**Background**

A pool equipment distributor supplies private pool owners through its dealers and wants a corded robotic pool cleaner under its own name. Owners run it for about two hours a day in season, lift it out wet, empty it and leave it in the sun. Dealers service it for years, so worn pieces must be replaceable one by one.

**Goals**

- Scrub the floor, walls and waterline, and turn to a new heading by itself.
- Travel at 0.15 m/s or more.
- Draw at least 12 m³/h of water through the filter, hold back dirt down to 60 µm and store at least 2 litres of leaves.
- Let the owner empty it without turning it over, and clear the pump with one screwdriver.
- Shed most of its water within 15 s of leaving the pool.

**Constraints**

- 40,000 a year.
- At most 470 mm wide, 460 mm long and 320 mm high, and 8.5 kg dry.
- It runs from the distributor's existing poolside supply, 24 V DC and 7.5 A, through 18 m of two-core floating cable, 8 mm in diameter. Its rated power is 130 W.
- IP68, for use at 5 m depth, in chlorinated water and sun, at 5 to 45 °C.
- Owners haul it out full of water, by its carrying point or by the cable: 200 N upward at either.
- A 12 mm test finger, 80 mm long, must not reach the pump's rotor.
- The maker has an injection moulding shop with a toolroom, machining, sheet metal work, welding, and assembly and leak-test lines. Its suppliers cover rubber, castings, extrusions, springs, motors and electronics.

---

## What the pool asks of it

- **Depth.** 5 m of water is 0.05 MPa on every dry space.
- **Lifting.** 200 N is 7.5 kg of robot with 13 litres of water still in it.
- **Waterline.** If 2 litres of the robot emerge, the drive must carry about 20 N while the brushes scrub.
- **Power.** The pump takes 4.2 A and the drive 1 A, together 125 W at 24 V. Of the rated 130 W that leaves 5 W for electronics and for steering, which works a second at a time.

## Four choices that set the layout

| Question | Taken | Weighed | Why it loses |
|---|---|---|---|
| How does it turn? | One drive motor; the pump's jet is sent out of one side | A motor for each track | A second shaft to seal at 5 m, 0.42 kg more, and the motor would lie where the control board is |
| How is the left track driven? | The right track turns the rear brush, whose other end turns the left track | A cross shaft on the front axle | It would lie 38 mm from the front brush's axis, inside fins of 41 mm radius |
| How does dirt come out? | A basket lifted out from above | A door underneath | The owner would have to turn over a wet robot full of dirt |
| Where are the motors? | One sealed housing for both motors and board | A can for each | More enclosures to seal, with wet connectors between them |

## One motor for two tracks and two brushes

A 12-tooth pinion, module 2, drives a 50-tooth ring inside the right front wheel. At 110 rpm the wheel turns at 26.4 rpm. With 42 teeth of 9.4 mm pitch that gives 0.17 m/s.

**Torque.** The 20 N climb needs 1.3 N m at the wheel. I allow 0.5 N m at the front brush (2.1 N m at the wheel) and 0.4 N m at the rear one (0.8 N m). The sum, 4.2 N m, is 1.0 N m at the pinion; the gear motor is rated 1.5 and peaks at 2.5.

**Shaft.** At peak the tooth force is 2.5 / 0.012 / cos 20° = 222 N. It acts 32 mm outside the outer bearing, with 28.5 mm between bearings, so the outer 6802 carries 222 × 60.5 / 28.5 = 471 N. That is well below its static rating of about 1,250 N. The 12 mm land under the seals sees about 39 MPa, or 117 with a notch factor of 3 at its step; 316 stainless yields at about 205. A floating carrier lets the gear motor take torque only.

**Brushes.** The front brush has its own pinion in the same ring. Its fins move at 0.47 m/s, 2.7 times travel speed. The rear brush turns with the tracks, but its fins reach beyond the track's pitch line, so they slip and scrub too. Fins extend 3 mm past the treads and fold under the robot. Each skin has an open seam that hooks into holes in the tube, so it is changed with the brush in place.

**Tracks.** They are moulded 1% (9 mm) short and stretched on, which replaces a tensioner. A tall lug on each tooth runs in a groove of the wheels and guides the track both ways.

## Keeping 5 m of water out

The housing's O-ring is a 3.5 mm cord in a 2.7 mm groove, squeezed 23%. Water pressure on the lid, over its 204 × 108 mm opening, adds 1,100 N in the closing direction. Four screws and ten spring clips hold it at the surface. Each shaft has two lip seals; the pump's must be a type rated for 0.05 MPa at 2,900 rpm, which plain ones aren't.

The pump motor wastes 22 W. It stands in a round well with gap filler round it, and the well's outside is wet. Through 3.5 mm of filled polypropylene, 22 × 0.0035 / (0.3 × 0.0095) gives about 27 K over the water. A 110 °C cut-out stands behind that.

## Pump, filter and steering jet

12 m³/h at 0.1 bar is 33 W of water power; the pump motor gives 79 W (0.26 N m at 2,900 rpm). An axial impeller of 60 mm suits high flow at low pressure.

Water enters a 150 × 30 mm slot and passes a sleeve whose lips close at rest. It then goes through a 300 µm net and four pleated 50 µm panels. The net holds about 2.6 litres: a mean section of 180 cm² by 158 mm, less the inlet.

Above the impeller an arched hood rocks 39° each way. Upright, it covers both side ducts and the water leaves upward through the lid. Rocked, it opens one duct and shuts the top port. Pressure acts through its axis, so only journal friction remains: about 70 N × 0.2 × 5.5 mm = 0.08 N m, against a servo rated 0.4.

A duct end of 33 × 31 mm gives 3.3 m/s and 11 N of thrust. Straight out, the jet would have a lever of 37 mm about the middle of the tracks. Grille cells slanted 35° rearward raise that to 120 mm, or 1.3 N m. A small pipe also leads water from the left duct down through the floor.

## Hauling out and draining

The handle stands over the front axle, so the lifted robot hangs tail down. Drain windows therefore sit in the rear vault, above a rubber flap that suction shuts. They total 3,300 mm²; at 0.1 m of head that is roughly 2.8 l/s.

The cable's pull ends in a moulded collar, snapped into a ribbed cradle under the shell's deck. Between collar and plug the cable makes one slack turn of 28 mm radius, so no pull reaches the plug. A low ballast bar and high foam floats keep the robot upright as it sinks.

## Materials and processes at 40,000 a year

This volume pays for moulds, and moulding lets one piece carry ribs, seats and snaps. It asks for 1° of draft in general, 0.6° on fits, ribs and deep walls, rounded inside corners and 4° where mould halves shut on a step.

| Pieces | Material | Process |
|---|---|---|
| Chassis, manifold, duct covers, servo cap, brush holders, lid panel, filter panels | ABS | Injection moulded; side slides form the chassis's axles |
| Shell, handle halves, lid, impeller cover, outlets, side covers, wheels, brush plugs, rear adapters | ASA, for sunlight and to run on acetal | Injection moulded |
| Motor housing, its lid, carrier, drive cap | PP-GF30, which hardly takes up water | Injection moulded |
| Impeller | PA6-GF30 | Injection moulded |
| Pinions, bushings, wheel discs, diverter, latch | Acetal | Injection moulded |
| Basket frame, rim, door, handle, pivots, net; exhaust flap | PP | Injection moulded |
| Nose window, exhaust cowl | Clear PC | Injection moulded |
| Tracks, intake skirt, inlet sleeve | TPE | Injection moulded |
| Brush skins, rim seal, drain flap | EPDM | Pressed |
| Floats | Foam | Blown in a shut mould |
| Brush tubes, jet pipe | PVC | Extruded, sawn |
| Drive shaft | 316 stainless | Turned, milled, ground |
| Ballast bar; basket springs | 316 stainless | Sawn and drilled; coiled |
| Control board | FR4 | Etched, placed |

Motors, servo, bearings, seals, sockets, filter media and screws are bought.

## Building it and opening it again

1. The motor unit is built and closed as a unit, with its leads in loops so they can be plugged while the lid is raised.
2. It goes into the chassis, followed by manifold base, servo, brushes, wheels, tracks and side covers.
3. The shell goes on. Impeller, diverter and manifold top then enter through the deck.
4. The lid is pinned on and the basket lowered in.

The owner reaches the pump the same way, with the shell in place. It takes eight screws, which is slow.

## Check against the brief

- Size: met, 420 × 410 × 287 mm (allowed: 470 × 460 × 320) over side covers, tracks, shell, handle and unbent fins.
- Mass: met, 7.5 kg of 8.5.
- Speed: not shown. 0.17 m/s takes the full 24 V; 18 m of cable with 1 mm² cores would lose 3.4 V and leave about 0.15. The buyer must name the core size before the gear ratio is fixed.
- Power and supply: met by calculation, 5.4 A of 7.5 and 130 W; the servo works a second at a time and at a fifth of its rated torque, which leaves room for the electronics. A stalled motor briefly draws more.
- Leaves: met, 2.6 litres against 2.
- Emptying and pump access: met; the basket lifts out from above, and one cross-head driver fits all eight screws.
- Test finger: met. The top port's slots and the gaps between the vanes round the pump's intake narrow to under 10 mm against its 12; from a side grille the rotor is over 120 mm away, against its 80.
- Flow, climbing, waterline and turning: to be tested.
- 60 µm: to be tested. The media is 50 µm, but the hull's seam, 0.4 mm by over a metre, lets water past it: nearly 3 m³/h if the suction in the hull is 0.05 bar. The seam needs a seal.
- Draining in 15 s: to be tested; the estimate is 5 s.
- IP68 at 5 m, and heat at 45 °C: to be tested.
- Sun: open; the ABS chassis, acetal latch and PC nose window need UV-stabilised grades.
- 200 N on handle and cable: to be tested. I estimate 7 MPa in the grip and 15 MPa in the cradle.
- Replaceable wear pieces: met for the brush skins, which change in place. To be tested for tracks, wheels, bushings and pinions: they lie behind side covers whose square barbs must be pressed back from inside the chassis, and should get a sloping back. The brushed pump motor sits in cured filler, so its removal is to be tested too, and its maker asked for the carbon brushes' life.

Trade-offs I accept: no track tensioner and no inner wheel flange; and a servo outside the sealed housing, which relies on its own sealing, rated for 10 m. Still open: chlorine slowly attacks the acetal pinions and bushings, so their life must be proved or another plastic chosen.

design.py (build123d, millimetres) builds the pieces and their assembly, and ends with product, the parts list, where each made piece names the folder of its shop programs. Its other words: bodies: what moves as one, the first standing still; joins: how the copies of a body hold; joints: a tree, each at 0 in the pose drawn; stops: copies that meet at the end of a range; couples: gears, screws, belts and cables; rolls: how it runs on the floor; cables: drawn only; order: each copy with the way it comes from, and how far; show: about six seconds of the product at work; along: threaded on before the wire is fixed; limbs: a latch, tab or flap that bends as part of its piece; yearly: how many are made in a year; spec: the ratings, loads, sizes and flows of such a product; drives: what moves each axis. Part 1 of 4:

FILE: design.py
"""Robotic pool cleaner: tracked, corded, with a top-loading filter basket and a jet that steers it.

x across, y rearward from the front axle, z up from the treads of the tracks. The drive lies on the right (-x).
"""

from functools import cache
from math import acos, asin, atan2, cos, degrees, hypot, pi, radians, sin, sqrt, tan

from build123d import *


# ---------------------------------------------------------------- general
WALL = 2.5
DRAFT = 1
FIT_DRAFT = 0.6  # on bores, journals, ribs and teeth
PLAY = 0.3  # plain plastic bearings, on the diameter
END_PLAY = 0.7  # at each end of a brush
SCREW_D, SCREW_PILOT, SCREW_CLEAR, BOSS_D = 3.9, 3.1, 4.5, 8  # thread-forming screw 3.9
SMALL_D, SMALL_PILOT, SMALL_BOSS_D = 2.9, 2.3, 6.2  # thread-forming screw 2.9
BARB = 0.6
ROUND, RIB_ROUND = 1.3, 0.7  # inside corners of mouldings: half a wall between walls, a quarter at the roots of ribs and teeth
SHUT_OFF = 4  # the lean of an edge or step on which the halves of a mould shut
GATE_ROOM = 0.8  # an edge that is gated stands back so far from its neighbour, for the vestige
SIDES = (-1, 1)

# ---------------------------------------------------------------- tracks and wheels
TRACK_PITCH, TRACK_TEETH, FRONT_TEETH, REAR_TEETH = 9.4, 94, 42, 22
TRACK_OUT, TRACK_W = 208, 35
TRACK_IN = TRACK_OUT - TRACK_W
BELT_IN, BELT_OUT, TREAD_H, COG_H = 1.5, 2, 4, 4  # from the pitch line; cross ribs outside, cogs inside
GUIDE_H, SPROCKET_W = 8.5, 21.5  # each cog ends in a tall lug, which runs in the groove between a wheel's teeth and its flange
TRACK_STRETCH = 0.01  # the loop is moulded so much shorter than its way round the wheels
FRONT_R, REAR_R = FRONT_TEETH * TRACK_PITCH / (2 * pi), REAR_TEETH * TRACK_PITCH / (2 * pi)
FRONT_Z, REAR_Z = FRONT_R + BELT_OUT + TREAD_H, REAR_R + BELT_OUT + TREAD_H
WHEEL_X, WHEEL_W, WHEEL_FLANGE = 174, 26, 2
CHEEK_X, GUARD_R, GUARD_OUT, GUARD_BEND = 163, 59, 172, -44  # the dished guard behind the front wheel, which bends outward in front
STUB_D, STUB_L, FRONT_JOURNAL = 25, 36, 31
MODULE, RING_TEETH, PINION_TEETH, SHIFT, BACKLASH, GEAR_W = 2, 50, 12, 0.4, 0.35, 16
GEAR_CENTRES = MODULE * (RING_TEETH - PINION_TEETH) / 2
DRIVE_ANGLE = 54  # from rearward; the brush pinion lies opposite
DRIVE_Y, DRIVE_Z = GEAR_CENTRES * cos(radians(DRIVE_ANGLE)), FRONT_Z + GEAR_CENTRES * sin(radians(DRIVE_ANGLE))
BRUSH_Y, BRUSH_Z = -DRIVE_Y, 2 * FRONT_Z - DRIVE_Z
SIDE_COVER_X, SIDE_COVER_H = 204.5, 5.5
CLIPS_AT, PILLARS_AT = (80, 192), ((100, 22), (168, 15))  # along the line of the axles, and beside it
PILLAR_X, PILLAR_D, CLIP_T, CLIP_W = 178, 8, 2.4, 10
CLIP_BARB, GUSSET_L, GUSSET_H = 1, 22, 30  # a gusset behind each long clip keeps its barb in the chassis


def wheelbase():
    """The distance between the axles at which the stretched track has the wheels' pitch."""
    step, span = FRONT_R - REAR_R, 290
    for _ in range(20):
        span = (TRACK_TEETH * TRACK_PITCH - pi * (FRONT_R + REAR_R) - 2 * step * atan2(step, span)) / 2
    return span


REAR_Y = wheelbase()
AXLE_SLOPE = degrees(atan2(FRONT_Z - REAR_Z, REAR_Y))
AXLE_SPAN = hypot(REAR_Y, FRONT_Z - REAR_Z)
FREE_PITCH = TRACK_PITCH * (1 - TRACK_STRETCH)
FREE_SPAN = AXLE_SPAN - TRACK_TEETH * (TRACK_PITCH - FREE_PITCH) / 2

# ---------------------------------------------------------------- brushes
TUBE_D, TUBE_WALL, TUBE_KEY = 40, 2, (3, 1.6)  # two keys run along its bore
FIN_BEND = 3  # the soft fins reach so far past the tracks, so that the floor bends them and they scrub
FRONT_BRUSH_L, FRONT_BRUSH_R, FRONT_FINS = 272, round(BRUSH_Z + FIN_BEND, 1), (16, 17)  # rows, fins in a row
REAR_BRUSH_L, REAR_BRUSH_R, REAR_FINS = 280, round(REAR_Z + FIN_BEND, 1), (12, 11)
SKIN_T, FIN_T, FIN_SLIT, FIN_STAGGER = 2.2, (1.8, 0.8), 1.2, 1.5  # a fin's thickness at its root and tip
PLUG_L, PLUG_FLANGE_D, PLUG_FLANGE_T = 22, 52, 5
CATCH_D, CATCH_AT = 6, 17  # cross holes in the tubes, for the barbs of their plugs
SEAM_W, SEAM_STUDS = 0.6, [53 * k for k in range(-2, 3)]  # a skin's two edges hook into a row of such holes
BRUSH_JOURNAL, BRUSH_BUSH_D, BRUSH_HEX = 16, 21, 12.5
REAR_JOURNAL, REAR_BUSH_D, REAR_HEX = 23, 29, 19
HOLDER_X, HOLDER_TOP = 143, 88
HOLDER_SCREWS, HOLDER_SCREW_HOLE = ((-28, 67), (0, 29)), 4.1
HOLDER_KEY_Y, HOLDER_KEY_Z, HOLDER_KEY_T = 3, 38, 2.2  # a rib of the chassis that the holder is pushed up on
ARM_X, ARM_Y, ARM_H = 146.5, 208, 35  # the chassis's rear arms

# ---------------------------------------------------------------- chassis
TUB_WALL, FLOOR_Z, TUB_DATUM, TUB_DRAFT = 2.7, 19, 144, 0.6
FLOOR_TOP = FLOOR_Z + TUB_WALL
TUB_HALF = [(0, -35, 400), (162.6, -17, 36), (162.6, 165, 300), (140, 304, 50), (0, 313, 900)]  # its plan at TUB_DATUM
BAY_Y = -7  # behind the wheel guards the sides run on straight to here
TUB_EDGE = [(-80, 101), (-46, 101), (-20, 130), (0, 146), (200, 146), (360, 172)]  # its top edge from the side
FLANGE_GAP_X, FLANGE_GAP, GUARD_BACK = 159.5, (-40, 8), 62  # no flange over the fronts of the wheel guards
GATE_FLAT_Y = 336  # the flange's rear edge stands clear of the shell, for the gate's vestige
FRONT_TUNNEL_R, REAR_TUNNEL_R = 42, 44  # the vaults over the brushes
FLUTE_PITCH, FLUTE_H, FLUTE_FLARE = 7.5, 2.4, ((3, 0), (1.9, 0.4), (0.3, 2.3))  # behind, each flares into the flange
INTAKE_W, INTAKE_L, INTAKE_Y = 150, 30, 176
DRAINS, DRAIN_PITCH, DRAIN_ROWS, DRAIN_PLUGS_X, DRAIN_PLUG_Y = 7, 28, ((268, 278), (280.5, 290)), (-84, -28, 28, 84), 263.5
DRAIN_HALF, DRAIN_FRONT, DRAIN_Z = 104, 259, 102  # the recess in the rear vault that the drain flap opens in
FLOOR_DRAIN_X, FLOOR_DRAIN_ROWS = (114, 131), ((164, 178), (182, 196), (200, 214))
SKIRT_X, SKIRT_FRONT, SKIRT_REAR, SKIRT_T, SKIRT_CROSS = 138, 122, 224, 2, 100
SKIRT_PLUGS = [(x, y) for x in (-125, -75, -25, 25, 75, 125) for y in (SKIRT_FRONT, SKIRT_REAR)] + [(s * SKIRT_CROSS, INTAKE_Y) for s in SIDES]
PLUG_HOLE = 4  # for the rubber pieces' plugs
BALLAST, BALLAST_Y, BALLAST_HOLES = (160, 20, 10), 142, 60
SPRING_AT, SPRING_D, SPRING_WIRE, SPRING_FREE = (104, 143), 16, 1, 26
FLOAT_Y, FLOAT_T, FLOAT_TOP, RIB_TOP = (86, 140), 17, 138, (84, 108)  # the ribs beside the floats, and in front
TRIM_PLAN, TRIM_Z = [(-57, -70), (-57, 31, 4), (-82, 31, 4), (-102, 60, 4), (-200, 60), (-200, -70)], (158, 226)
TOWERS = [(136, 70, 124), (60, 297, 150)]  # where the shell stands on the chassis
JET_PIPE_AT, JET_PIPE_D, JET_PIPE_WALL = (120, 100), 12, 1.5

# ---------------------------------------------------------------- shell, handle and covers
SHELL_WALL, RIM_Z, SHELL_LOW = 2.8, 234, 88
SHELL_RIM = [(0, -12), (62, -10), (112, 2), (142, 29), (150, 70), (151, 115), (146, 180), (136, 249), (123, 291), (98, 316), (50, 322), (0, 323)]
SHELL_FOOT = [(0, -48), (72, -46), (131, -37), (168, -17), (182, 40), (185, 110), (182, 185), (174, 262), (160, 313), (122, 339), (62, 346), (0, 347)]
SHELL_BULGE = [2, 2.5, 4.5, 6.5, 6, 5, 5, 6, 7, 7, 6, 6]  # half way up
SHELL_HEM = [(-80, 80), (-36, 98, 20), (-13, 130, 40), (2, 145, 18), (135, 116, 60), (360, 165)]  # its lower edge from the side
DECK_OPENING = [(0, 2, 300), (86, 6, 14), (98, 122, 8), (141, 122, 10), (114, 290, 10)]
DOME = [(-22, 237, 230), (-2, 238, 232), (18, 241.5, 235), (33, 250.5, 237), (47, 262, 239), (70, 271.5, 240.5), (96, 274.5, 241.5), (125, 275, 242),
        (160, 273, 242), (200, 268.5, 241), (240, 262, 239), (280, 254.5, 236), (326, 245, 232)]  # y, crown, height at DOME_HALF
DOME_HALF = 150
WINDOW_W, WINDOW_LOW, WINDOW_HIGH = 14, 104, 167
NOSE_PANEL, NOSE_SINK = [(12, 96, 11), (13, 175, 30), (48, 208), (81, 238)], 0.8  # the sunk Y round the window, from the front
OUTLET = [(81, 219, 8), (85, 168, 8), (159, 188, 8), (155, 221, 8)]  # its bezel from the side
OUTLET_X, OUTLET_MOUTH_Y, OUTLET_DEPTH, CELL, CELL_AT = 140, 129, 4.5, 14, (107, 191)
GRILLE_T, GRILLE_TURN, JET_ANGLE = 9, 7, 35  # its cells throw the jet rearward, on a lever of 120 about the middle of the tracks
OUTLET_FACE, OUTLET_LEAN = (163, 122, 195), 16  # the shell at the outlet
HANDLE = [  # x, front, rear, underside, seam, top
    (0, -16, 16, 261, 271, 284), (20, -15.5, 16.5, 261, 271, 284), (40, -13.5, 19, 260, 270, 283.5), (58, -10, 23, 258.5, 268.5, 282),
    (75, -4, 30, 255, 265, 279), (90, 3, 39, 247, 259, 274), (103, 11, 47, 233, 252, 267), (115, 19, 54, 224, 245.5, 259),
    (126, 28, 58, 218, 239.5, 250), (136, 41, 58, 216, 235.5, 240)]
HANDLE_VENT = (48, -3)
HANDLE_SCREWS = ((111, 30), (118, 43))
COVER_STEP, COVER_SCREW = (140, 266, 236.8), (131, 110, 238)  # the step under the lid: half its width, crown, edge
CABLE_AT, CABLE_D, GROMMET_Z, GROMMET_D = (72, 21), 8, 237.2, 28
FORK_Z, FORK_T, FORK_PLAN = 222, 4.5, (56, 5, 91, 37.4)  # the cable's anchor snaps into a ribbed cradle under the deck
ANCHOR_AT, ANCHOR_D, ANCHOR_NECK, ANCHOR_L, CABLE_LEAN = (72, 20), 20, 11, 10, 30  # the cable leaves rearward, behind the handle
LOOP_R = 3.5 * CABLE_D  # the cable makes one slack turn between its plug and its anchor
LOOP_AHEAD = [(0, 0), (3, 9), (12, 12), (20, 3), (15, -18)]  # at each quarter of it: how far it lies ahead of the plug, and its lean

# ---------------------------------------------------------------- lid (sizes with it shut)
HINGE_X, HINGE_Y, HINGE_Z, LID_OPEN = 42, 305, 239, 104.5
HINGE_PIN_D, HINGE_PIN_L, DOOR_PIN_L, KNUCKLE_T, LUG_T = 3, 18, 8, 8, 5
LID_BACK = 299.5
LID_FRONT = [(54, 70, 2), (57, 82, 12), (72, 92, 14), (170, 98.5)]  # its tongue and front edge
LINER = [(142, 121, 28), (116, 289, 24)]
LINER_Z, LINER_SCREWS_X, LINER_SCREW_Y = 234.6, (-100, -63, 63, 100), 158
DUCT_HALF, DUCT_END = 55, 204  # the exhaust's way through the lid
FLAP_Y, FLAP_Z, FLAP_H, FLAP_LEAN = 111, 245.5, 23, 15
LATCH_HALF, LATCH_FRONT, LATCH_TAB_X, LATCH_TAB_W, LATCH_TAB_Z, LATCH_TAB_T, BRIDGE_Y = 53, 47, 18, 13, 265, 1.4, (77, 85)
HOOK_X, HOOK_Z = 46, 251
LID_LIP, LID_GUIDE = [(50, 79), (56, 89), (66, 96), (90, 103), (150, 109)], [(48, 79), (39.5, 86.5), (34.5, 96), (33, 106)]  # ribs under its front

# ---------------------------------------------------------------- filter basket (from the front edge of its rim)
BASKET_AT, BASKET_TILT, BASKET_LIFT = (0, 137, 310), 5, 102
BASKET = [(138, 0, 10), (111, 150, 10)]
COLLAR = [(126, 9, 2), (103, 139, 2)]
COLLAR_H, SEAL_H, SEAL_SQUEEZE, RIM_T = 17, 3.5, 0.8, 3
COLLAR_T, SEAL_GROOVE = 4.1, (1.35, 2.75, 4)  # the groove's sides, from the collar's outside, and its depth
BASKET_H, BASKET_SILL, BASKET_LEANS = 160, 13, (1.5, 9.5, 1.5, 1)  # side, rear, side, front
PANEL_WINDOWS = {"front": (-111, 111, -105, 105, 4), "rear": (-90, 90, -85, 85, 3), "left": (-60, 63, -58, 36, 3),
                 "right": (-63, 60, -36, 58, 3)}  # top, bottom, columns
PANEL_D, PANEL_T, PANEL_BORDER, MULLION, PLEAT = 9, 2, 7, 3.6, 4.5
PIVOT_Z, PIVOT_D, PIVOT_PAD, BAIL_W, BAIL_T, BAIL_LEAN = 9.3, 4.5, 1.5, 18, 8, 4
RAIL_X, RAIL_Y, RAIL_T = 140, (4, 12), 2  # twin ribs on the front posts, which run in the shell
INLET_Y, INLET_H, SLEEVE_H = 62, 14, 55
DOOR_Z, DOOR_HINGE, DOOR_HINGE_X, DOOR_OPEN = -BASKET_H - 0.3, (117, -BASKET_H - 4), 88, 95
NET_H, NET_TAB_L = BASKET_H, 40  # the net stands on the door, and the lid holds it down by two tabs
DOOR_LIP, DOOR_RIB_H, DOOR_RIBS_Y = 3.5, 8, (42, 82.5)

# ---------------------------------------------------------------- sealed motor unit and manifold
UNIT_WALL, UNIT_Z, UNIT_FLOOR, UNIT_FLANGE, UNIT_FLANGE_T = 3.5, 130, 77, 8.5, 5.5
UNIT_ROOM = [(-108, -1, 5), (96, -1, 12), (96, 107, 12), (-108, 107, 12)]
UNIT_TOP = UNIT_Z + UNIT_WALL
CORD_D, CORD_AT, GROOVE_W, GROOVE_D = 3.5, 4.2, 4.4, 2.7
UNIT_SCREWS = [(-100, -12), (101.5, -6.5), (101.5, 112.5), (-113.5, 112.5)]
UNIT_FEET = [(-55, -15), (50, -15), (-122, 92)]
NECK_CLIP_Y = 42  # a clip beside the drive's neck keeps that corner of the lid down on its O-ring
UNIT_CLIPS = {(0, -1, 0): (-77, -33, 15, 72), (0, 1, 0): (-58, -5, 48), (1, 0, 0): (53,), (-1, 0, 0): (NECK_CLIP_Y, 71)}  # the way each side faces: places along it
LID_RIBS, FLOOR_RIBS = ((-98, 3), (-73, 3), (-44, 3), (-12, 3), (12, 3), (44, 24), (73, 38)), (-85, -58, 56, 80)  # x, and where it starts
SHAFT_D, SHAFT_FLAT = 8, 7
SEAL_D, SEAL_W, SEAL_LAND = 22, 7, 12  # lip seals 8 x 22 x 7 on the pump and 12 x 22 x 7 on the drive
MOTOR_X, MOTOR_D, MOTOR_PCD, MOTOR_PILOT, MOTOR_SHAFT = -112, 36, 28, 22, 20
CARRIER_D, CARRIER_T, NECK_L, CAP_SCREW_R = 41, 3, 12.5, 29  # along the drive's axis from here on: z = 0 is the gear motor's face
GLAND_Z, GLAND_W, GLAND_D, LEAD_IN, LEAD_ANGLE = 6.6, 3.4, 2, 2.3, 18  # the room of the cap's O-ring, and the cone that squeezes it going in (ISO 3601-2)
BEARING_BORE, INNER_BEARING, OUTER_BEARING = 15, (28, 6, 7), (24, 35.5, 5)  # 6902 and 6802: outside, where it begins, width
COLLAR_D, COUPLING_Z, SET_SCREW_D, SET_SCREW_Z, DRIVE_SEAL_Z, CAP_END, DRIVE_HEX = 17, 4, 5, 17, 43, 57.5, 10
SHAFT_END = WHEEL_X + MOTOR_X + GEAR_W - 6
PUMP_Y, PUMP_D, PUMP_Z, PUMP_L, PUMP_EAR_R, WELL_Z = 72, 63, 120, 88, 38, 30.5
PUMP_PILOT, PUMP_PILOT_H = 25, 3  # the motor's bearing boss, which centres its shaft in the seals
PUMP_SEAL_Z, IMPELLER_D, IMPELLER_Z, IMPELLER_H, BLADES, BLADE_ANGLE = 125.5, 60, 153, 16, 4, 24
VANES, VANE_R = 20, (33, 38)
BOARD, BOARD_R, BOARD_AT, BOARD_HOLES, BOARD_T = (54, 96), 7, (66, 53, 86), (22, 43), 1.6
PLUGS = {"supply": (6, -32), "drive": (-22, -11), "pump": (-8, 19), "servo": (-9, -43), "lamp": (-22, -30)}  # on the board
LAMP_AT, SERVO_SOCKET_AT, BAG_POCKET = (0, 8), (44, 12), (-94, 78, -46, 91)
CLIPS = [(out, along) for out, places in UNIT_CLIPS.items() for along in places]
CLIP_L, CLIP_NOSE = 18, 2.6  # a spring clip's length, and how far from the flange's edge its jaws press
JET_Z, BARREL_R, BARREL_Y, MANIFOLD_LOW, JET_SWING = 185, 51.5, (36, 108), 150, 39
JET_DUCT = [(41, 41.5), (126, 87), (OUTLET_X - 0.4, 88), (OUTLET_X - 0.4, 121), (122, 119), (41, 95)]
JET_DUCT_Z, DUCT_SPLIT, LAP_L = (181, 212), 66, 8  # the manifold's top ends here, so that it lifts out through the deck
MANIFOLD_SCREWS = [(s * 61, y) for s in SIDES for y in (43, 110)]
MANIFOLD_FEET, FOOT_D = [(s * 46.5, PUMP_Y + k * 28) for s in SIDES for k in SIDES], 8.6
COWL_HALF, COWL_FLARE, COWL_Y, COWL_Z, COWL_SCREW = 38, (53, 78), (40, 107), (240, 261, 267.3), (42, 63)
COWL_NOSE = [(COWL_Y[0] - 1, 242.4), (54, 245.5), (76, COWL_Z[1])]  # its roof from the side, low under the latch's finger dish
SERVO_Y, SERVO_SCREWS = 17.6, [(-48, 14), (28, 14)]  # the underside of its ears


# ================================================================ sketches and features that many pieces share
def slope(angle):
    return tan(radians(angle))


def polar(radius, angle, z=0):
    return Vector(radius * cos(radians(angle)), radius * sin(radians(angle)), z)


def rect(u0, v0, u1, v1, radius=0):
    (u0, u1), (v0, v1) = sorted((u0, u1)), sorted((v0, v1))
    return [(u0, v0, radius), (u1, v0, radius), (u1, v1, radius), (u0, v1, radius)]


def both_sides(half):
    """The whole outline from its +u half, given from front to rear."""
    return [*half, *[(-u, *rest) for u, *rest in reversed(half) if u]]


def hexagon(across_flats, u=0, v=0, turn=0):
    return [(u + p.X, v + p.Y) for p in (polar(across_flats / sqrt(3), turn + 60 * k) for k in range(6))]


def outline(corners, inset=0, z=0, plane=Plane.XY):
    """A closed sketch through corners (u, v, radius), drawn in by inset (one value, or one for each side)."""
    points, count = [Vector(c[0], c[1], z) for c in corners], len(corners)
    hand = 1 if sum(a.cross(b).Z for a, b in zip(points, points[1:] + points[:1])) > 0 else -1
    insets = inset if isinstance(inset, (list, tuple)) else [inset] * count
    ways = [(points[(k + 1) % count] - points[k]).normalized() for k in range(count)]
    edges, ends = [], []
    for k, corner in enumerate(corners):
        before, after = ways[k - 1], ways[k]
        turn = before.cross(after).Z
        point = points[k] + (after * insets[k - 1] - before * insets[k]) * (hand / turn)
        radius = corner[2] if len(corner) > 2 else 0
        if radius:
            radius = max(radius - (insets[k - 1] + insets[k]) / 2 * (hand if turn > 0 else -hand), 0.2)
        half = acos(before.dot(after)) / 2
        middle = point + (after - before).normalized() * (radius / cos(half) - radius)
        ends.append((point - before * radius * tan(half), middle if radius else None, point + after * radius * tan(half)))
    for k, (start, middle, end) in enumerate(ends):
        if middle is not None:
            edges.append(Edge.make_three_point_arc(start, middle, end))
        edges.append(Edge.make_line(end, ends[(k + 1) % count][0]))
    return plane * Wire(edges)


def between(low, high):
    """The face that joins an edge of one sketch to its twin in the next: flat or conical where it can be."""
    a, b, c, d = low @ 0, low @ 1, high @ 1, high @ 0
    if low.geom_type == GeomType.LINE and abs((b - a).cross(d - a).normalized().dot(c - a)) < 1e-7:
        return Face(Wire.make_polygon([a, b, c, d]))
    if low.geom_type == GeomType.CIRCLE:
        axis, angle = Axis(low.arc_center, (a - low.arc_center).cross(low % 0)), degrees(low.length / low.radius)
        coaxial = (high.arc_center - low.arc_center).cross(axis.direction).length < 1e-7
        if coaxial and abs(degrees(high.length / high.radius) - angle) < 1e-7 and (low % 0).cross(high % 0).length < 1e-7:
            return Face.revolve(Edge.make_line(a, d), angle, axis)
    return Face.make_surface_from_curves(low, high)


def ruled(*sketches):
    """A loft that runs straight from sketch to sketch."""
    edges = [sketch.edges() for sketch in sketches]
    if len(edges[0]) == 1:
        return Solid.make_loft(list(sketches), ruled=True)
    sides = [between(*pair) for low, high in zip(edges, edges[1:]) for pair in zip(low, high)]
    return Solid(Shell([Face(sketches[0]), *sides, Face(sketches[-1])]))


def pad(corners, z0, z1, draft=DRAFT, inset=0, plane=Plane.XY):
    """A sketch extruded from z0 to z1, narrowing by the draft."""
    return ruled(outline(corners, inset, z0, plane), outline(corners, inset + abs(z1 - z0) * slope(draft), z1, plane))


def block(x0, y0, z0, x1, y1, z1):
    return pad(rect(x0, y0, x1, y1), z0, z1, 0)


def spun(profile, u=0, v=0, plane=Plane.XY):
    """A profile of (radius, height), with a third size where the corner is rounded, revolved about the plane's normal through (u, v)."""
    plain = all(len(corner) == 2 for corner in profile)
    sketch = Face(Wire.make_polygon([(r, 0, z) for r, z in profile]) if plain else outline(profile, plane=Plane.XZ))
    return plane * (Pos(u, v) * Solid.revolve(sketch, 360, Axis.Z))


def peg(u, v, d, z0, z1, draft=FIT_DRAFT, plane=Plane.XY):
    """A round boss or hole, d across at z0, narrowing by the draft toward z1."""
    return spun([(0, z0), (d / 2, z0), (d / 2 - abs(z1 - z0) * slope(draft), z1), (0, z1)], u, v, plane)


def boss(u, v, d, z0, z1, radius=ROUND, sunk=1, plane=Plane.XY):
    """A peg whose root blends into the flat wall at z0; its foot is sunk in that wall."""
    r, foot, back = d / 2, d / 2 + radius + 0.05, z0 + (sunk if z1 < z0 else -sunk)
    return spun([(0, back), (foot + sunk * slope(FIT_DRAFT), back), (foot, z0), (r, z0, radius), (r - abs(z1 - z0) * slope(FIT_DRAFT), z1), (0, z1)], u, v, plane)


def rib(a, b, thick, z0, z1, draft=FIT_DRAFT, plane=Plane.XY):
    """A drafted rib from a to b, thick at its root z0."""
    side = polar(thick / 2, degrees(atan2(b[1] - a[1], b[0] - a[0])) + 90)
    return pad([(p[0] + s * side.X, p[1] + s * side.Y) for p, s in ((a, -1), (b, -1), (b, 1), (a, 1))], z0, z1, draft, plane=plane)


def bent_rib(points, thick, z0, z1):
    """A drafted rib along a smooth line."""
    path = Edge.make_spline([Vector(p) for p in points])
    stations = [(path @ (k / 8), (path % (k / 8)).cross(Vector(0, 0, 1))) for k in range(9)]

    def section(z):
        half = thick / 2 - abs(z - z0) * slope(FIT_DRAFT)
        a, b = ([point + side * s * half + Vector(0, 0, z) for point, side in stations[::s]] for s in SIDES)
        return Wire([Edge.make_spline(a), Edge.make_line(a[-1], b[0]), Edge.make_spline(b), Edge.make_line(b[-1], a[0])])

    return Solid.make_loft([section(z0), section(z1)], ruled=True)


def common(shape, *others):
    for other in others:
        shape = Part(shape.intersect(other).solids())
    return shape


def less(shape, *tools):
    return Part(shape.cut(*tools).solids())


def creases(shape, where=lambda point: True, inside=True):
    """The sharp inside (or outside) edges of a shape whose middles lie where asked."""
    meeting, found = {}, []
    for face in shape.faces():
        for edge in face.edges():
            meeting.setdefault(edge, []).append((face, edge))
    for edge, sides in meeting.items():
        if len(sides) == 2 and where(point := edge @ 0.5):
            first, second = (face.normal_at(point) for face, _ in sides)
            if first.get_angle(second) > 30 and (first.cross(second).dot(sides[0][1] % 0.5) < 0) == inside:
                found.append(edge)
    return found


def level(*heights):
    """Where creases lie at one of these heights."""
    return lambda point: any(abs(point.Z - z) < 1e-3 for z in heights)


def blended(shape, radius, where=lambda point: True, inside=True):
    return shape.fillet(radius, creases(shape, where, inside))


def sideways(corners, half=250):
    """A side view (y, z, radius) carried right across the robot."""
    return pad(corners, -half, half, 0, plane=Plane.YZ)


def pilot(u, v, mouth, end, d=SCREW_PILOT, plane=Plane.XY):
    """The hole for a thread-forming screw."""
    return peg(u, v, d + 0.1, mouth, end, 0.55, plane)


def turned(shape, count, start=0):
    """A circular pattern about z."""
    return [Rot(0, 0, start + 360 * k / count) * shape for k in range(count)]


def across(shape):
    """The same feature on the other side."""
    return shape.mirror(Plane.YZ)


def paired(*shapes):
    return [*shapes, *map(across, shapes)]


def flatted(d, flat, z):
    """The section of a shaft with one flat, toward +x."""
    x = flat - d / 2
    y = sqrt(d * d / 4 - x * x)
    return Wire([Edge.make_three_point_arc((x, y, z), (-d / 2, 0, z), (x, -y, z)), Edge.make_line((x, -y, z), (x, y, z))])


def involute(teeth, low, high, thicker, z):
    """Involute teeth from radius low to high, the first on +x; for a ring gear, these are its gaps."""
    pitch, pressure = MODULE * teeth / 2, radians(20)
    base = pitch * cos(pressure)

    def half(r):
        roll = acos(base / max(r, base))
        return degrees((MODULE * (pi / 2 + 2 * SHIFT * tan(pressure)) + thicker) / (2 * pitch) + tan(pressure) - pressure - tan(roll) + roll)

    radii, edges = (low, (low + high) / 2, high), []
    for k in range(teeth):
        up, down = ([polar(r, 360 * k / teeth + s * half(r), z) for r in radii] for s in SIDES)
        following = polar(low, 360 * (k + 1) / teeth - half(low), z)
        edges += [Edge.make_three_point_arc(*up), Edge.make_line(up[2], down[2]), Edge.make_three_point_arc(*down[::-1]), Edge.make_line(down[0], following)]
    return Wire(edges)


def teardrop(big, small, z, span=AXLE_SPAN):
    """Two arcs round the axles, joined by their tangents; the front axle is the origin."""
    lean = degrees(asin((big - small) / span))
    front = [polar(big, a, z) for a in (90 - lean, 180, 270 + lean)]
    rear = [polar(small, a, z) + Vector(span, 0) for a in (lean - 90, 0, 90 - lean)]
    return Wire([Edge.make_three_point_arc(*front), Edge.make_line(front[2], rear[0]), Edge.make_three_point_arc(*rear), Edge.make_line(rear[2], front[0])])


# ================================================================ tracks, wheels and brushes
def along_track(s):
    """The plane at s along the pitch line, from the front wheel's nose: x along the track, y inward."""
    wrap = 90 + degrees(asin((FRONT_R - REAR_R) / FREE_SPAN))
    front, rear = radians(wrap) * FRONT_R, radians(180 - wrap) * REAR_R
    total = TRACK_TEETH * FREE_PITCH
    s, side = (s, 1) if s <= total / 2 else (total - s, -1)
    if s <= front:
        angle = 180 + degrees(s / FRONT_R)
        point = polar(FRONT_R, angle)
    elif s <= total / 2 - rear:
        angle = 180 + wrap
        point = polar(FRONT_R, angle) + polar(s - front, angle + 90)
    else:
        angle = 360 - degrees((total / 2 - s) / REAR_R)
        point = polar(REAR_R, angle) + Vector(FREE_SPAN, 0)
    return Pos(point.X, side * point.Y) * Rot(0, 0, side * angle + 90)


def tread_pocket(s):
    """The hollow between two cross ribs, which opens up where the track bends."""
    ends = [(along_track(s + k * FREE_PITCH) * Pos(0, -BELT_OUT - TREAD_H)).position for k in (0, 1)]
    half = (ends[1] - ends[0]).length - 3.2
    return along_track(s) * pad(rect(-half, 1.4 - TRACK_W / 2, half, TRACK_W / 2 - 1.4, 3), BELT_OUT + 0.1, BELT_OUT + TREAD_H + 0.5, -22, plane=Plane.XZ)


@cache
def make_track():
    """At its moulded length; the wheels stretch it, which keeps both spans taut under the floor's pull."""
    half, top, cog_top = TRACK_W / 2, BELT_OUT + TREAD_H, -BELT_IN - COG_H
    low, lug, high = (WHEEL_X + z - TRACK_IN - half for z in (WHEEL_FLANGE, SPROCKET_W + 0.5, WHEEL_W - 0.5))
    cog = ruled(outline(rect(-1.9, low, 1.9, high), 0, 0.5 - BELT_IN, Plane.XZ), outline(rect(-1, low + 1, 1, high - 0.3), 0, cog_top, Plane.XZ))
    guide = ruled(outline(rect(-2.1, lug, 2.1, high), 0, 0.5 - BELT_IN, Plane.XZ),
                  outline(rect(-1.1, lug + 0.5, 1.1, high - 0.5), 0, -BELT_IN - GUIDE_H, Plane.XZ))
    tooth = cog.fuse(guide)
    with BuildPart() as track:
        add(ruled(*[teardrop(FRONT_R + r, REAR_R + r, z, FREE_SPAN) for r, z in ((top - 1.6, -half), (top, 2.6 - half), (top, half - 2.6), (top - 1.6, half))]))
        extrude(Face(teardrop(FRONT_R - BELT_IN, REAR_R - BELT_IN, -half, FREE_SPAN)), TRACK_W, dir=(0, 0, 1), mode=Mode.SUBTRACT)
        add([tread_pocket(k * FREE_PITCH) for k in range(0, TRACK_TEETH, 2)], mode=Mode.SUBTRACT)
        add([along_track(k * FREE_PITCH) * tooth for k in range(TRACK_TEETH)])
    return track.part


def sprocket(teeth, pitch_r, z):
    """The outline that the track's cogs lie in, a gap on +x; it narrows toward z = 0 for draft."""
    thin = (SPROCKET_W - z) * slope(FIT_DRAFT)
    tip, root = pitch_r - BELT_IN - thin, pitch_r - BELT_IN - COG_H - 1 - thin
    flanks = [(root, -1.3 + thin, RIB_ROUND), (tip, -1.1 + thin, 0), (tip, 1.1 - thin, 0), (root, 1.3 - thin, RIB_ROUND)]
    return outline([(*tuple(polar(r, 360 * (k + 0.5) / teeth + degrees(w / r)))[:2], radius) for k in range(teeth) for r, w, radius in flanks], 0, z)


def groove_floor(pitch_r):
    return pitch_r - BELT_IN - GUIDE_H - 0.5


def wheel_blank(teeth, pitch_r):
    """Teeth, the groove for the track's lugs, and the outer flange."""
    rim, floor = pitch_r - BELT_IN, groove_floor(pitch_r)
    body = ruled(sprocket(teeth, pitch_r, 0), sprocket(teeth, pitch_r, SPROCKET_W)).fuse(peg(0, 0, 2 * rim, SPROCKET_W, WHEEL_FACE))
    return less(body, spun([(floor, SPROCKET_W, RIB_ROUND), (rim + 1, SPROCKET_W - 0.5), (rim + 1, WHEEL_W + 0.2), (floor, WHEEL_W - 0.3, ROUND)]))


RING_TIP, RING_ROOT = MODULE * (RING_TEETH / 2 - 1 + SHIFT), MODULE * (RING_TEETH / 2 + 1.25 + SHIFT)
HUB_BACK, HUB_FRONT = CHEEK_X + WALL + PLAY - WHEEL_X, CHEEK_X + STUB_L - PLAY - WHEEL_X
WHEEL_WEB, WHEEL_FACE = GEAR_W + 1.5, WHEEL_W + WHEEL_FLANGE
TOOTH_ROUND = 0.5  # where the ring gear's teeth run into the web


@cache
def make_front_wheel():
    """Its inner face lies on z = 0; the ring gear is open toward the chassis."""
    grow, window = GEAR_W * slope(FIT_DRAFT), [(24, -7, 6), (44, -16, 3), (48.5, 0, 30), (44, 16, 3), (24, 7, 6)]
    dish = groove_floor(FRONT_R) - 2
    with BuildPart() as wheel:
        add(wheel_blank(FRONT_TEETH, FRONT_R))
        gaps = ruled(involute(RING_TEETH, RING_TIP + grow, RING_ROOT + grow, BACKLASH / 2 + 2 * grow, 0),
                     involute(RING_TEETH, RING_TIP, RING_ROOT, BACKLASH / 2, WHEEL_WEB))
        add(Rot(0, 0, -AXLE_SLOPE - DRIVE_ANGLE) * blended(gaps, TOOTH_ROUND, level(WHEEL_WEB), inside=False), mode=Mode.SUBTRACT)
        add(peg(0, 0, 2 * dish, WHEEL_FACE, WHEEL_WEB + 2), mode=Mode.SUBTRACT)
        add(spun([(0, HUB_BACK), (18, HUB_BACK), (18.3, WHEEL_WEB + 1), (18.2, HUB_FRONT), (0, HUB_FRONT)]))
        fillet(creases(wheel.part, lambda p: level(WHEEL_WEB + 2)(p) or level(WHEEL_WEB)(p) and hypot(p.X, p.Y) < FRONT_JOURNAL), ROUND)
        add(turned(rib((17, 0), (dish + 0.7, 0), 1.8, WHEEL_WEB + 2, HUB_FRONT - 0.5), 4, 45))
        fillet(creases(wheel.part, lambda p: WHEEL_WEB + 1 < p.Z < HUB_FRONT - 0.6 and hypot(p.X, p.Y) < dish + 0.3), RIB_ROUND)
        add(turned(pad(window, WHEEL_WEB + 2, WHEEL_WEB), 4), mode=Mode.SUBTRACT)
        add(peg(0, 0, FRONT_JOURNAL + PLAY, HUB_BACK, HUB_FRONT), mode=Mode.SUBTRACT)
    return wheel.part


@cache
def make_front_bushing():
    """Flanged; two lugs key it to the chassis's stub."""
    r, taper = FRONT_JOURNAL / 2, slope(FIT_DRAFT)
    with BuildPart() as bushing:
        add(spun([(0, 0), (19, 0), (19, WALL), (r, WALL), (r - (STUB_L - WALL) * taper, STUB_L - 0.5), (r - 0.8, STUB_L), (0, STUB_L)]))
        add(peg(0, 0, STUB_D + 0.25, 0, STUB_L), mode=Mode.SUBTRACT)
        chamfer(bushing.faces().sort_by(Axis.Z)[0].inner_wires()[0].edges(), ROUND)  # it clears the stub's root
        add(turned(rib((STUB_D / 2 - 2.6, 0), (STUB_D / 2 + 1, 0), 2.8, STUB_L, STUB_L - 6), 2))
    return bushing.part


@cache
def make_wheel_disc():
    with BuildPart() as disc:
        add(spun([(SCREW_CLEAR / 2, 0), (21, 0), (20.5, WALL), (SCREW_CLEAR / 2, WALL)]))
        add(turned(rib((5, 0), (11.9, 0), 2.8, 0, -3), 2, 90))  # keys in the stub's slots
    return disc.part


REAR_SEAT = 19  # the depth of the rear wheel's hexagon


@cache
def make_rear_wheel():
    with BuildPart() as wheel:
        add(wheel_blank(REAR_TEETH, REAR_R))
        add(peg(0, 0, 47.6, 0, REAR_SEAT), mode=Mode.SUBTRACT)
        add(peg(0, 0, 2 * (groove_floor(REAR_R) - 2), WHEEL_FACE, REAR_SEAT + WALL), mode=Mode.SUBTRACT)
        add(pad(hexagon(REAR_HEX + 5.6), REAR_SEAT, 0, FIT_DRAFT))
        fillet(creases(wheel.part, level(REAR_SEAT, REAR_SEAT + WALL)), ROUND)
        add(turned(rib((13, 0), (24.5, 0), 1.8, REAR_SEAT, 3), 6))
        fillet(creases(wheel.part, lambda p: 3.1 < p.Z < REAR_SEAT + 0.1), RIB_ROUND)
        add(blended(pad(hexagon(REAR_HEX + 0.1), 0, REAR_SEAT, FIT_DRAFT), ROUND, lambda p: p.Z > 1, inside=False), mode=Mode.SUBTRACT)
        Hole(SCREW_CLEAR / 2)
    return wheel.part


def pinion_blank():
    thin, pitch = GEAR_W * slope(FIT_DRAFT), MODULE * PINION_TEETH / 2
    low, high = pitch - MODULE * (1.25 - SHIFT), pitch + MODULE * (0.9 + SHIFT)
    return ruled(involute(PINION_TEETH, low, high, -BACKLASH / 2, 0), involute(PINION_TEETH, low - thin, high - thin, -BACKLASH / 2 - 2 * thin, GEAR_W))


PINION_SEAT = GEAR_W - 6  # a pinion's screw bears WALL beyond this
PINION_HUB = 3.5  # it lengthens the drive pinion's seat on the hexagon


@cache
def make_drive_pinion():
    with BuildPart() as pinion:
        add(pinion_blank())
        add(peg(0, 0, 17, 0, -PINION_HUB))
        add(ruled(*[outline(hexagon(DRIVE_HEX + play, turn=30), 0, z) for play, z in ((0.9, -PINION_HUB), (0.17, 0.5 - PINION_HUB), (-0.06, PINION_SEAT))]),
            mode=Mode.SUBTRACT)
        add(peg(0, 0, 17.6, GEAR_W, PINION_SEAT + WALL), mode=Mode.SUBTRACT)
        add(turned(peg(7.6, 0, 2.2, GEAR_W, 1), 6), mode=Mode.SUBTRACT)  # coring, opposite the flats
        Hole(SCREW_CLEAR / 2)
    return pinion.part


@cache
def make_brush_pinion():
    with BuildPart() as pinion:
        add(pinion_blank())
        add(pad(hexagon(BRUSH_HEX + 0.1), 0, PINION_SEAT, FIT_DRAFT), mode=Mode.SUBTRACT)
        add(peg(0, 0, 16, GEAR_W, PINION_SEAT + WALL), mode=Mode.SUBTRACT)
        Hole(SCREW_CLEAR / 2)
    return pinion.part


def brush_skin(length, radius, fins):
    """Rows of slit fins, swept back from the middle in a herringbone. It opens at its seam, and is wrapped on or taken off with the brush in place."""
    (rows, count), sleeve, (root, tip) = fins, TUBE_D / 2 + SKIN_T, (t / 2 for t in FIN_T)
    step = (length + FIN_SLIT) / count
    fin = Solid.extrude(Face(outline([(sleeve - 0.5, -root), (radius, -tip), (radius, tip), (sleeve - 0.5, root)])), (0, 0, step - FIN_SLIT))
    r, bore, start = CATCH_D / 2 - 0.05, TUBE_D / 2 - TUBE_WALL, 90 + (360 / rows - FIN_STAGGER * (count // 2)) / 2
    stud = [(0, -sleeve + 1), (r, -sleeve + 1), (r, 0.3 - bore), (r + 0.9, 0.5 - bore), (r + 0.6, 1.6 - bore), (r - 0.8, 2.8 - bore), (0, 2.8 - bore)]
    with BuildPart() as skin:
        with BuildSketch():  # moulded curled instead of flat
            Circle(sleeve)
            Circle(0.98 * TUBE_D / 2, mode=Mode.SUBTRACT)
        extrude(amount=length / 2, both=True)
        add([f for k in range(count) for f in turned(Pos(0, 0, k * step - length / 2) * fin, rows, start + FIN_STAGGER * abs(k - count // 2))])
        add([spun(stud, 0, z, Plane.XZ) for z in SEAM_STUDS])
        add(block(-SEAM_W / 2, 0, -length, SEAM_W / 2, sleeve + 0.1, length), mode=Mode.SUBTRACT)
    return skin.part


@cache
def make_front_brush_skin():
    return brush_skin(FRONT_BRUSH_L, FRONT_BRUSH_R, FRONT_FINS)


@cache
def make_rear_brush_skin():
    return brush_skin(REAR_BRUSH_L, REAR_BRUSH_R, REAR_FINS)


def tube(d, wall, length, key=None):
    with BuildPart() as piece:
        with BuildSketch():
            Circle(d / 2)
            Circle(d / 2 - wall, mode=Mode.SUBTRACT)
            if key:
                with PolarLocations(d / 2 - wall, 2):
                    Rectangle(2 * key[1], key[0])
        extrude(amount=length / 2, both=True)
        if key:
            with Locations(*[Plane.XZ * Pos(0, s * (length / 2 - CATCH_AT)) for s in SIDES]):
                Hole(CATCH_D / 2)
            add([peg(0, z, CATCH_D, 0, -d, 0, Plane.XZ) for z in SEAM_STUDS], mode=Mode.SUBTRACT)
    return piece.part


@cache
def make_front_brush_tube():
    return tube(TUBE_D, TUBE_WALL, FRONT_BRUSH_L, TUBE_KEY)


@cache
def make_rear_brush_tube():
    return tube(TUBE_D, TUBE_WALL, REAR_BRUSH_L, TUBE_KEY)


def brush_plug(journal, journal_end, hex_flats=0, hex_end=0):
    """A hollow plug for the tube's end (z = 0), with its flange, journal and, if it is driven, hexagon."""
    bore, taper, r = TUBE_D / 2 - TUBE_WALL, slope(FIT_DRAFT), journal / 2
    flange, shoulder, tip = PLUG_FLANGE_D / 2, PLUG_FLANGE_T + 0.3, r - (journal_end - PLUG_FLANGE_T) * taper
    relief = 0.8  # the spigot's root radius lies in a groove, so that the tube seats on the flange
    with BuildPart() as plug:
        add(spun([(bore - WALL, -PLUG_L), (bore - 0.7, -PLUG_L), (bore - PLUG_L * taper - 0.05, 1 - PLUG_L),
                  (bore - 0.04, relief, RIB_ROUND), (bore + 1.1, relief, 0.5), (bore + 1.4, 0), (flange, 0), (flange - 0.2, PLUG_FLANGE_T),
                  (flange - WALL, PLUG_FLANGE_T), (flange - WALL - 0.2, WALL, ROUND), (bore + 3, WALL),
                  (r + 3, shoulder), (r, shoulder, RIB_ROUND), (tip, journal_end), (0, journal_end),
                  (0, journal_end - WALL), (tip - 2.8, journal_end - WALL, ROUND), (r - 2.7, shoulder - WALL),
                  (r + 1, shoulder - WALL), (bore - WALL - PLUG_L * taper, relief, ROUND)]))
        add(turned(rib((bore - WALL - 1, 0), (bore + 1, 0), TUBE_KEY[0] + 0.6, -PLUG_L, 0), 2), mode=Mode.SUBTRACT)  # slots for the tube's keys
        add([rib((s * 5, -bore), (s * 5, bore), 2, -PLUG_L, 0) for s in SIDES], mode=Mode.SUBTRACT)  # they free two tongues
        barb = [(bore - 1, 2 - CATCH_AT), (bore + BARB, 2 - CATCH_AT), (bore + BARB, 1.2 - CATCH_AT), (bore - 1, -3.5 - CATCH_AT)]
        add(turned(pad(barb, -2, 2, 0, plane=Plane.YZ), 2))
        add(turned(block(-3, bore - 1, 0, 3, bore + 2, relief + 0.5), 2))  # no groove over the barbs, whose slides draw out along the flange
        if hex_flats:
            add(pad(hexagon(hex_flats), journal_end, hex_end, FIT_DRAFT))
            if hex_flats > 2 * BOSS_D:
                fillet(creases(plug.part, lambda p: p.Z > journal_end + 1, inside=False), ROUND + 0.1)  # it clears the radii of the wheel's socket
                add(turned(peg(6.3, 0, 3.8, hex_end, journal_end), 6), mode=Mode.SUBTRACT)  # coring
            add(pilot(0, 0, hex_end, journal_end - 1), mode=Mode.SUBTRACT)
    return plug.part


@cache
def make_brush_drive_plug():
    start = FRONT_BRUSH_L / 2
    return brush_plug(BRUSH_JOURNAL, WHEEL_X - start, BRUSH_HEX, WHEEL_X + PINION_SEAT - start)


@cache
def make_brush_idle_plug():
    return brush_plug(BRUSH_JOURNAL, CHEEK_X - 5 - FRONT_BRUSH_L / 2)


@cache
def make_rear_adapter():
    start = REAR_BRUSH_L / 2
    return brush_plug(REAR_JOURNAL, WHEEL_X - start, REAR_HEX, WHEEL_X + REAR_SEAT - start)


@cache
def make_brush_bushing():
    """Its flange lies on the holder's inner face, z = 0; the brush's plug shuts it in."""
    length, r, face = CHEEK_X - 4 - HOLDER_X, BRUSH_BUSH_D / 2, FRONT_BRUSH_L / 2 + PLUG_FLANGE_T + PLAY + END_PLAY - HOLDER_X
    with BuildPart() as bushing:
        add(spun([(0, face), (r + 2.5, face), (r + 2.5, 0), (r + 0.03, 0), (r + 0.03 - length * slope(FIT_DRAFT), length), (0, length)]))
        add(peg(0, 0, BRUSH_JOURNAL + PLAY, face, length), mode=Mode.SUBTRACT)
        chamfer(bushing.faces().sort_by(Axis.Z)[0].inner_wires()[0].edges(), RIB_ROUND)  # it clears the journal's root
    return bushing.part


REAR_BUSH_L = GUARD_OUT - ARM_X


@cache
def make_rear_bushing():
    """Ribbed outside; its flange lies between the arm and the wheel."""
    r = REAR_BUSH_D / 2
    with BuildPart() as bushing:
        add(peg(0, 0, REAR_BUSH_D - 1.4, REAR_BUSH_L, 0))
        add(turned(pad(rect(r - 1.6, -1.3, r, 1.3), REAR_BUSH_L, 1, FIT_DRAFT), 16))
        add(peg(0, 0, REAR_BUSH_D + 5, REAR_BUSH_L, WHEEL_X - END_PLAY - ARM_X))
        add(peg(0, 0, REAR_JOURNAL + PLAY, 0, WHEEL_X - ARM_X), mode=Mode.SUBTRACT)
    return bushing.part


def cheek_inside(z):
    """The guard's inner face, which leans for draft."""
    return CHEEK_X - 2.9 + (FRONT_Z + GUARD_R - z) * slope(0.55)


HOLDER_SHAPE = [(-39, 21, 14), (9, 20, 6), (9, 34, 6), (-16, 70, 10), (-16, 77), (-26, 77), (-26, HOLDER_TOP, 2), (-39, HOLDER_TOP, 4)]


def holder_fork():
    half = HOLDER_KEY_T / 2 + WALL + 0.2
    return rect(HOLDER_KEY_Y - half, HOLDER_KEY_Z - WALL, HOLDER_KEY_Y + half, HOLDER_KEY_Z + 9)


def holder_drain():
    return pad(rect(-40, 44, -35, 68), CHEEK_X - 3, CHEEK_X - 11, SHUT_OFF, plane=Plane.YZ)


def holder_slot():
    """It takes the chassis's rib, and widens upward to find it."""
    half = HOLDER_KEY_T / 2 + 0.05
    side = [(half, 0), (half + 0.1, 7.5), (half + 1.1, 9.5), (half + 1.1, 14)]
    return pad([(HOLDER_KEY_Y + u, HOLDER_KEY_Z + v) for u, v in both_sides(side)], CHEEK_X - 3, HOLDER_X - 1, -FIT_DRAFT, plane=Plane.YZ)


@cache
def make_brush_holder_left():
    end = CHEEK_X - 3
    with BuildPart() as holder:
        add(pad(HOLDER_SHAPE, end, HOLDER_X, plane=Plane.YZ))
        add(pad(HOLDER_SHAPE, end, HOLDER_X + WALL, inset=WALL, plane=Plane.YZ), mode=Mode.SUBTRACT)
        fillet(creases(holder.part), ROUND)
        add(holder_drain(), mode=Mode.SUBTRACT)
        add(boss(BRUSH_Y, BRUSH_Z, BRUSH_BUSH_D + 5, HOLDER_X + WALL, end, RIB_ROUND, plane=Plane.YZ))
        add([boss(y, z, BOSS_D - 0.4, HOLDER_X + WALL, cheek_inside(z), RIB_ROUND, plane=Plane.YZ) for y, z in HOLDER_SCREWS])
        add(pad(holder_fork(), end, HOLDER_X + 1, FIT_DRAFT, plane=Plane.YZ))
        add(holder_slot(), mode=Mode.SUBTRACT)
        add(peg(BRUSH_Y, BRUSH_Z, BRUSH_BUSH_D, HOLDER_X, end, plane=Plane.YZ), mode=Mode.SUBTRACT)
        add([pilot(y, z, cheek_inside(z), HOLDER_X + 2, plane=Plane.YZ) for y, z in HOLDER_SCREWS], mode=Mode.SUBTRACT)
    return holder.part


@cache
def make_brush_holder_right():
    with BuildPart() as holder:
        add(make_brush_holder_left())
        mirror(about=Plane.YZ, mode=Mode.REPLACE)
    return holder.part


def track_plane(side, x):
    """On the front axle, x from the middle: its x runs to the rear axle, its z outward."""
    return Plane((side * x, 0, FRONT_Z), (0, cos(radians(AXLE_SLOPE)), -sin(radians(AXLE_SLOPE))), (side, 0, 0))


def clip_catch(along, way):
    """How far from the middle a side cover's barb meets the inside of the chassis."""
    point = track_plane(1, 0).from_local_coords((along + way * (CLIP_T / 2 + CLIP_BARB), 0, 0))
    return tub_side(point.Y, point.Z) - TUB_WALL - 0.15

@cache
def make_side_cover():
    """z = 0 is its inner edge; the same piece fits both sides."""
    big, small = FRONT_R - BELT_IN - 0.6, REAR_R - BELT_IN - 0.6

    def dish(*steps):
        return ruled(*[teardrop(big - inset, small - inset, z) for inset, z in steps])

    floor = SIDE_COVER_H - WALL
    with BuildPart() as cover:
        add(dish((0, 0), (0.2, 3), (0.8, 3.5), (5.5, 3.8), (9, SIDE_COVER_H)))
        add(dish((2, 0), (2.1, 1.2), (6, 1.4), (9.5, floor)), mode=Mode.SUBTRACT)
        (first, wide), (second, narrow) = PILLARS_AT
        add([rib((first - 25, s * (wide + 2.6)), (second + 50, s * (narrow - 5.1)), 1.5, floor + 0.5, -1) for s in SIDES])
        for along, beside in PILLARS_AT:
            for s in SIDES:
                add(peg(along, s * beside, PILLAR_D + 0.5, floor + 0.5, PILLAR_X - SIDE_COVER_X))
                add(peg(along, s * beside, PILLAR_D - 3, PILLAR_X - SIDE_COVER_X, floor), mode=Mode.SUBTRACT)
        for along, way in zip(CLIPS_AT, SIDES):
            catch, t = clip_catch(along, way) - SIDE_COVER_X, CLIP_T / 2
            blade = [(-t - 0.7, floor + 0.5), (t + CLIP_BARB + 0.1, floor + 0.5), (t + CLIP_BARB, -2), (t, -2.3), (t, catch),
                     (t + CLIP_BARB, catch), (t + CLIP_BARB, catch - 1), (t - 1, catch - 5), (-t, catch - 5)]
            side_view = pad([(along + way * u, z) for u, z in blade], -CLIP_W, CLIP_W, 0, plane=Plane.XZ)
            add(common(side_view, pad(rect(along - 9, -CLIP_W / 2 - 0.5, along + 9, CLIP_W / 2 + 0.5), floor + 0.5, catch - 5, FIT_DRAFT)))
        (front, rear), root, tip = CLIPS_AT, floor + 0.5, floor - GUSSET_H
        spine = [(front, root), (front, tip), (front + GUSSET_L, -1), (rear - GUSSET_L, -1), (rear, tip), (rear, root)]
        add(common(pad(spine, -CLIP_W, CLIP_W, 0, plane=Plane.XZ), rib((front, 0), (rear, 0), 1.5, root, tip)))
    return cover.part


# ================================================================ shell, carry handle, covers and lid
def shell_section(z, inset):
    """The shell's plan at height z."""
    f = (RIM_Z - z) / (RIM_Z - SHELL_LOW)
    rows = both_sides([(a[0] + f * (b[0] - a[0]), a[1] + f * (b[1] - a[1]), 4 * f * (1 - f) * bulge)
                       for a, b, bulge in zip(SHELL_RIM, SHELL_FOOT, SHELL_BULGE)])
    points, rim = [Vector(x, y, z) for x, y, _ in rows], [Vector(p) for p in both_sides(SHELL_RIM)]
    moved, lengths = [], [0]
    for k in range(-len(SHELL_RIM) + 1, len(SHELL_RIM) - 1):  # the seam lies behind
        way = ((points[k] - points[k - 1]).normalized() + (points[k + 1] - points[k]).normalized()).normalized()
        moved.append(points[k] + Vector(0, 0, inset - rows[k][2]).cross(way))
        lengths.append(lengths[-1] + (rim[k + 1] - rim[k]).length)
    seam = (moved[1].X / lengths[1], 0, 0)
    return Wire([Edge.make_spline([*moved, moved[0]], tangents=[seam, seam], parameters=lengths, scale=False)])


@cache
def shell_body(inset=0, top=RIM_Z):
    return Solid.make_loft([shell_section(z, inset) for z in (SHELL_LOW, (SHELL_LOW + top) / 2, top)])


def on_rim(inset, lean=12, low=RIM_Z):
    """The rim's outline carried upward, leaning in."""
    return ruled(*[Pos(0, 0, z - RIM_Z) * shell_section(RIM_Z, inset + (z - RIM_Z) * slope(lean)) for z in (low, RIM_Z + 46)])


@cache
def dome(drop=0):
    """All that lies under the crowned surface of the impeller cover and lid."""
    sketches, wide, stations = [], DOME_HALF + 12, [row[0] for row in DOME]
    for x in (-wide, 0, wide):
        points = []
        for k, (y, crown, edge) in enumerate(DOME):
            a, b = DOME[max(k - 1, 0)], DOME[min(k + 1, len(DOME) - 1)]
            points.append(Vector(x, y, crown - (crown - edge) * (x / DOME_HALF) ** 2 - drop * hypot(1, (b[1] - a[1]) / (b[0] - a[0]))))
        base = Wire.make_polygon([points[-1], (x, stations[-1], 200), (x, stations[0], 200), points[0]], close=False)
        sketches.append(Wire([Edge.make_spline(points, parameters=stations), *base.edges()]))
    return Solid.make_loft(sketches)


def under(edge, drop=0):
    """All that lies below an edge that is given from the side."""
    return sideways([*[(y, z - drop, *r) for y, z, *r in edge], (edge[-1][0], -60), (edge[0][0], -60)])


def lid_point(along, up):
    """The (y, z) of a point of the open lid, along it from the hinge and above it."""
    turn = radians(LID_OPEN)
    return HINGE_Y - along * cos(turn) + up * sin(turn), HINGE_Z + along * sin(turn) + up * cos(turn)


def window_shape(grow):
    return rect(-WINDOW_W / 2 - grow, WINDOW_LOW - grow, WINDOW_W / 2 + grow, WINDOW_HIGH + grow, WINDOW_W / 2 + grow - 0.1)


def window_hole(front=55):
    return pad(window_shape(0.2), front, 15, FIT_DRAFT, (55 - front) * slope(FIT_DRAFT), Plane.XZ)


def outlet_hole(x=175):
    """It leaves the outlet room to slide forward off its rear hook."""
    corners = [(y - (BARB if k < 2 else 0), z, radius) for k, (y, z, radius) in enumerate(OUTLET)]
    return pad(corners, x, RAIL_X + 5, inset=2.35 + (175 - x) * slope(DRAFT), plane=Plane.YZ)


def hinge_hole():
    reach = KNUCKLE_T / 2 + PLAY + LUG_T + 1
    return peg(HINGE_Y, HINGE_Z, HINGE_PIN_D - 0.06, HINGE_X + reach, HINGE_X - reach, 0, Plane.YZ)


def tower_bore(x, y, z):
    return peg(x, y, 11, RIM_Z + 1, z + WALL)


def hinge_lugs():
    rest = [lid_point(HINGE_Y - LID_BACK, up) for up in (9, 7)]  # the open lid leans on this face
    side_view = sideways([(HINGE_Y - 4.6, RIM_Z - 8), (rest[0][0] + 0.6, RIM_Z - 8), *rest, (HINGE_Y - 4.3, HINGE_Z + 4.4, 4)])
    gap = KNUCKLE_T / 2 + PLAY
    return [common(side_view, pad(rect(HINGE_X + s * (gap - 0.1), HINGE_Y - 20, HINGE_X + s * (gap + LUG_T + 0.1), HINGE_Y + 20),
                                  RIM_Z - 8, HINGE_Z + 8, FIT_DRAFT)) for s in SIDES]


def rail_way():
    """The room that a rail of the basket runs in."""
    return pad(rect(RAIL_X - 9, RAIL_Y[0] - PLAY, RAIL_X + 0.6, RAIL_Y[1] + PLAY), 30, -9, 0, plane=seated())


def rail_guide():
    """A finger that hangs from the deck in front of the rail; the deck's notch bears on the rail from behind."""
    top, low, start = RIM_Z - 1, RIM_Z - 31, seated().from_local_coords((0, RAIL_Y[0] - PLAY, 0))
    foot, root = (start.Y + (z - start.Z) * slope(BASKET_TILT) for z in (low, top))
    return common(sideways([(foot - 1.5, low), (foot, low), (root, top), (foot - 1.8, top)]),
                  pad(rect(RAIL_X - 3, 100, RAIL_X + 2.4, 170), top, low, FIT_DRAFT))


FORK_ROOM = rect(FORK_PLAN[0] - 9, FORK_PLAN[1] + WALL + 0.5, FORK_PLAN[2] - WALL - 2, FORK_PLAN[3] - 2.9, 4)  # the inside of the cradle, open toward the middle


def fork_ribs():
    """A beam behind the cradle that runs to the shell's side, and ribs that run to its nose."""
    (x, _), (x0, y0, x1, y1), deck = ANCHOR_AT, FORK_PLAN, RIM_Z - SHELL_WALL
    wall, low = shell_body(SHELL_WALL / 2 + 0.3), FORK_Z - 40
    beam = common(rib((x0 - 0.3, y1 - 1.3), (165, y1 - 1.3), 2.8, deck + 0.6, low), wall,
                  pad([(x0 - 1, FORK_Z - 3), (165, low), (165, RIM_Z), (x0 - 1, RIM_Z)], 0, -60, 0, plane=Plane.XZ))
    gusset = sideways([(y0 + 3, FORK_Z - 2.5), (-30, low), (-30, RIM_Z), (y0 + 3, RIM_Z)])
    return [beam, *[common(rib((u, y0 + 2.9), (u, -30), 2.6, deck + 0.4, low), gusset, wall) for u in (x0 + 1.6, x, x1 - 3)]]


def cable_fork():
    """The cradle that the cable's anchor snaps into, with a rib along the deck's edge."""
    (x, y), (x0, y0, x1, y1), deck, r = ANCHOR_AT, FORK_PLAN, RIM_Z - SHELL_WALL, ANCHOR_NECK / 2
    stay = common(rib((x0 - 45, y0 - 3.2), (x0 + 2, y0 + 0.3), 2.6, deck + 0.5, FORK_Z - 3),
                  pad([(x0 - 45, deck), (x0 + 3, FORK_Z - 2), (x0 + 3, RIM_Z), (x0 - 45, RIM_Z)], 20, -20, 0, plane=Plane.XZ))
    throat = [(x0 - 1, r + 2), (x - 6, r - 0.4), (x - 1, r - 0.4)]
    slot = pad([(u, y + v) for v, u in both_sides([(v, u) for u, v in throat])], FORK_Z + FORK_T, FORK_Z, -DRAFT)
    room = blended(pad(FORK_ROOM, RIM_Z + 1, FORK_Z + FORK_T), ROUND, level(FORK_Z + FORK_T), inside=False)
    return less(pad(rect(x0, y0, x1, y1 - 1), deck + 0.8, FORK_Z).fuse(stay), room, slot,
                peg(x, y, ANCHOR_NECK + 0.2, FORK_Z + FORK_T, FORK_Z, -DRAFT))
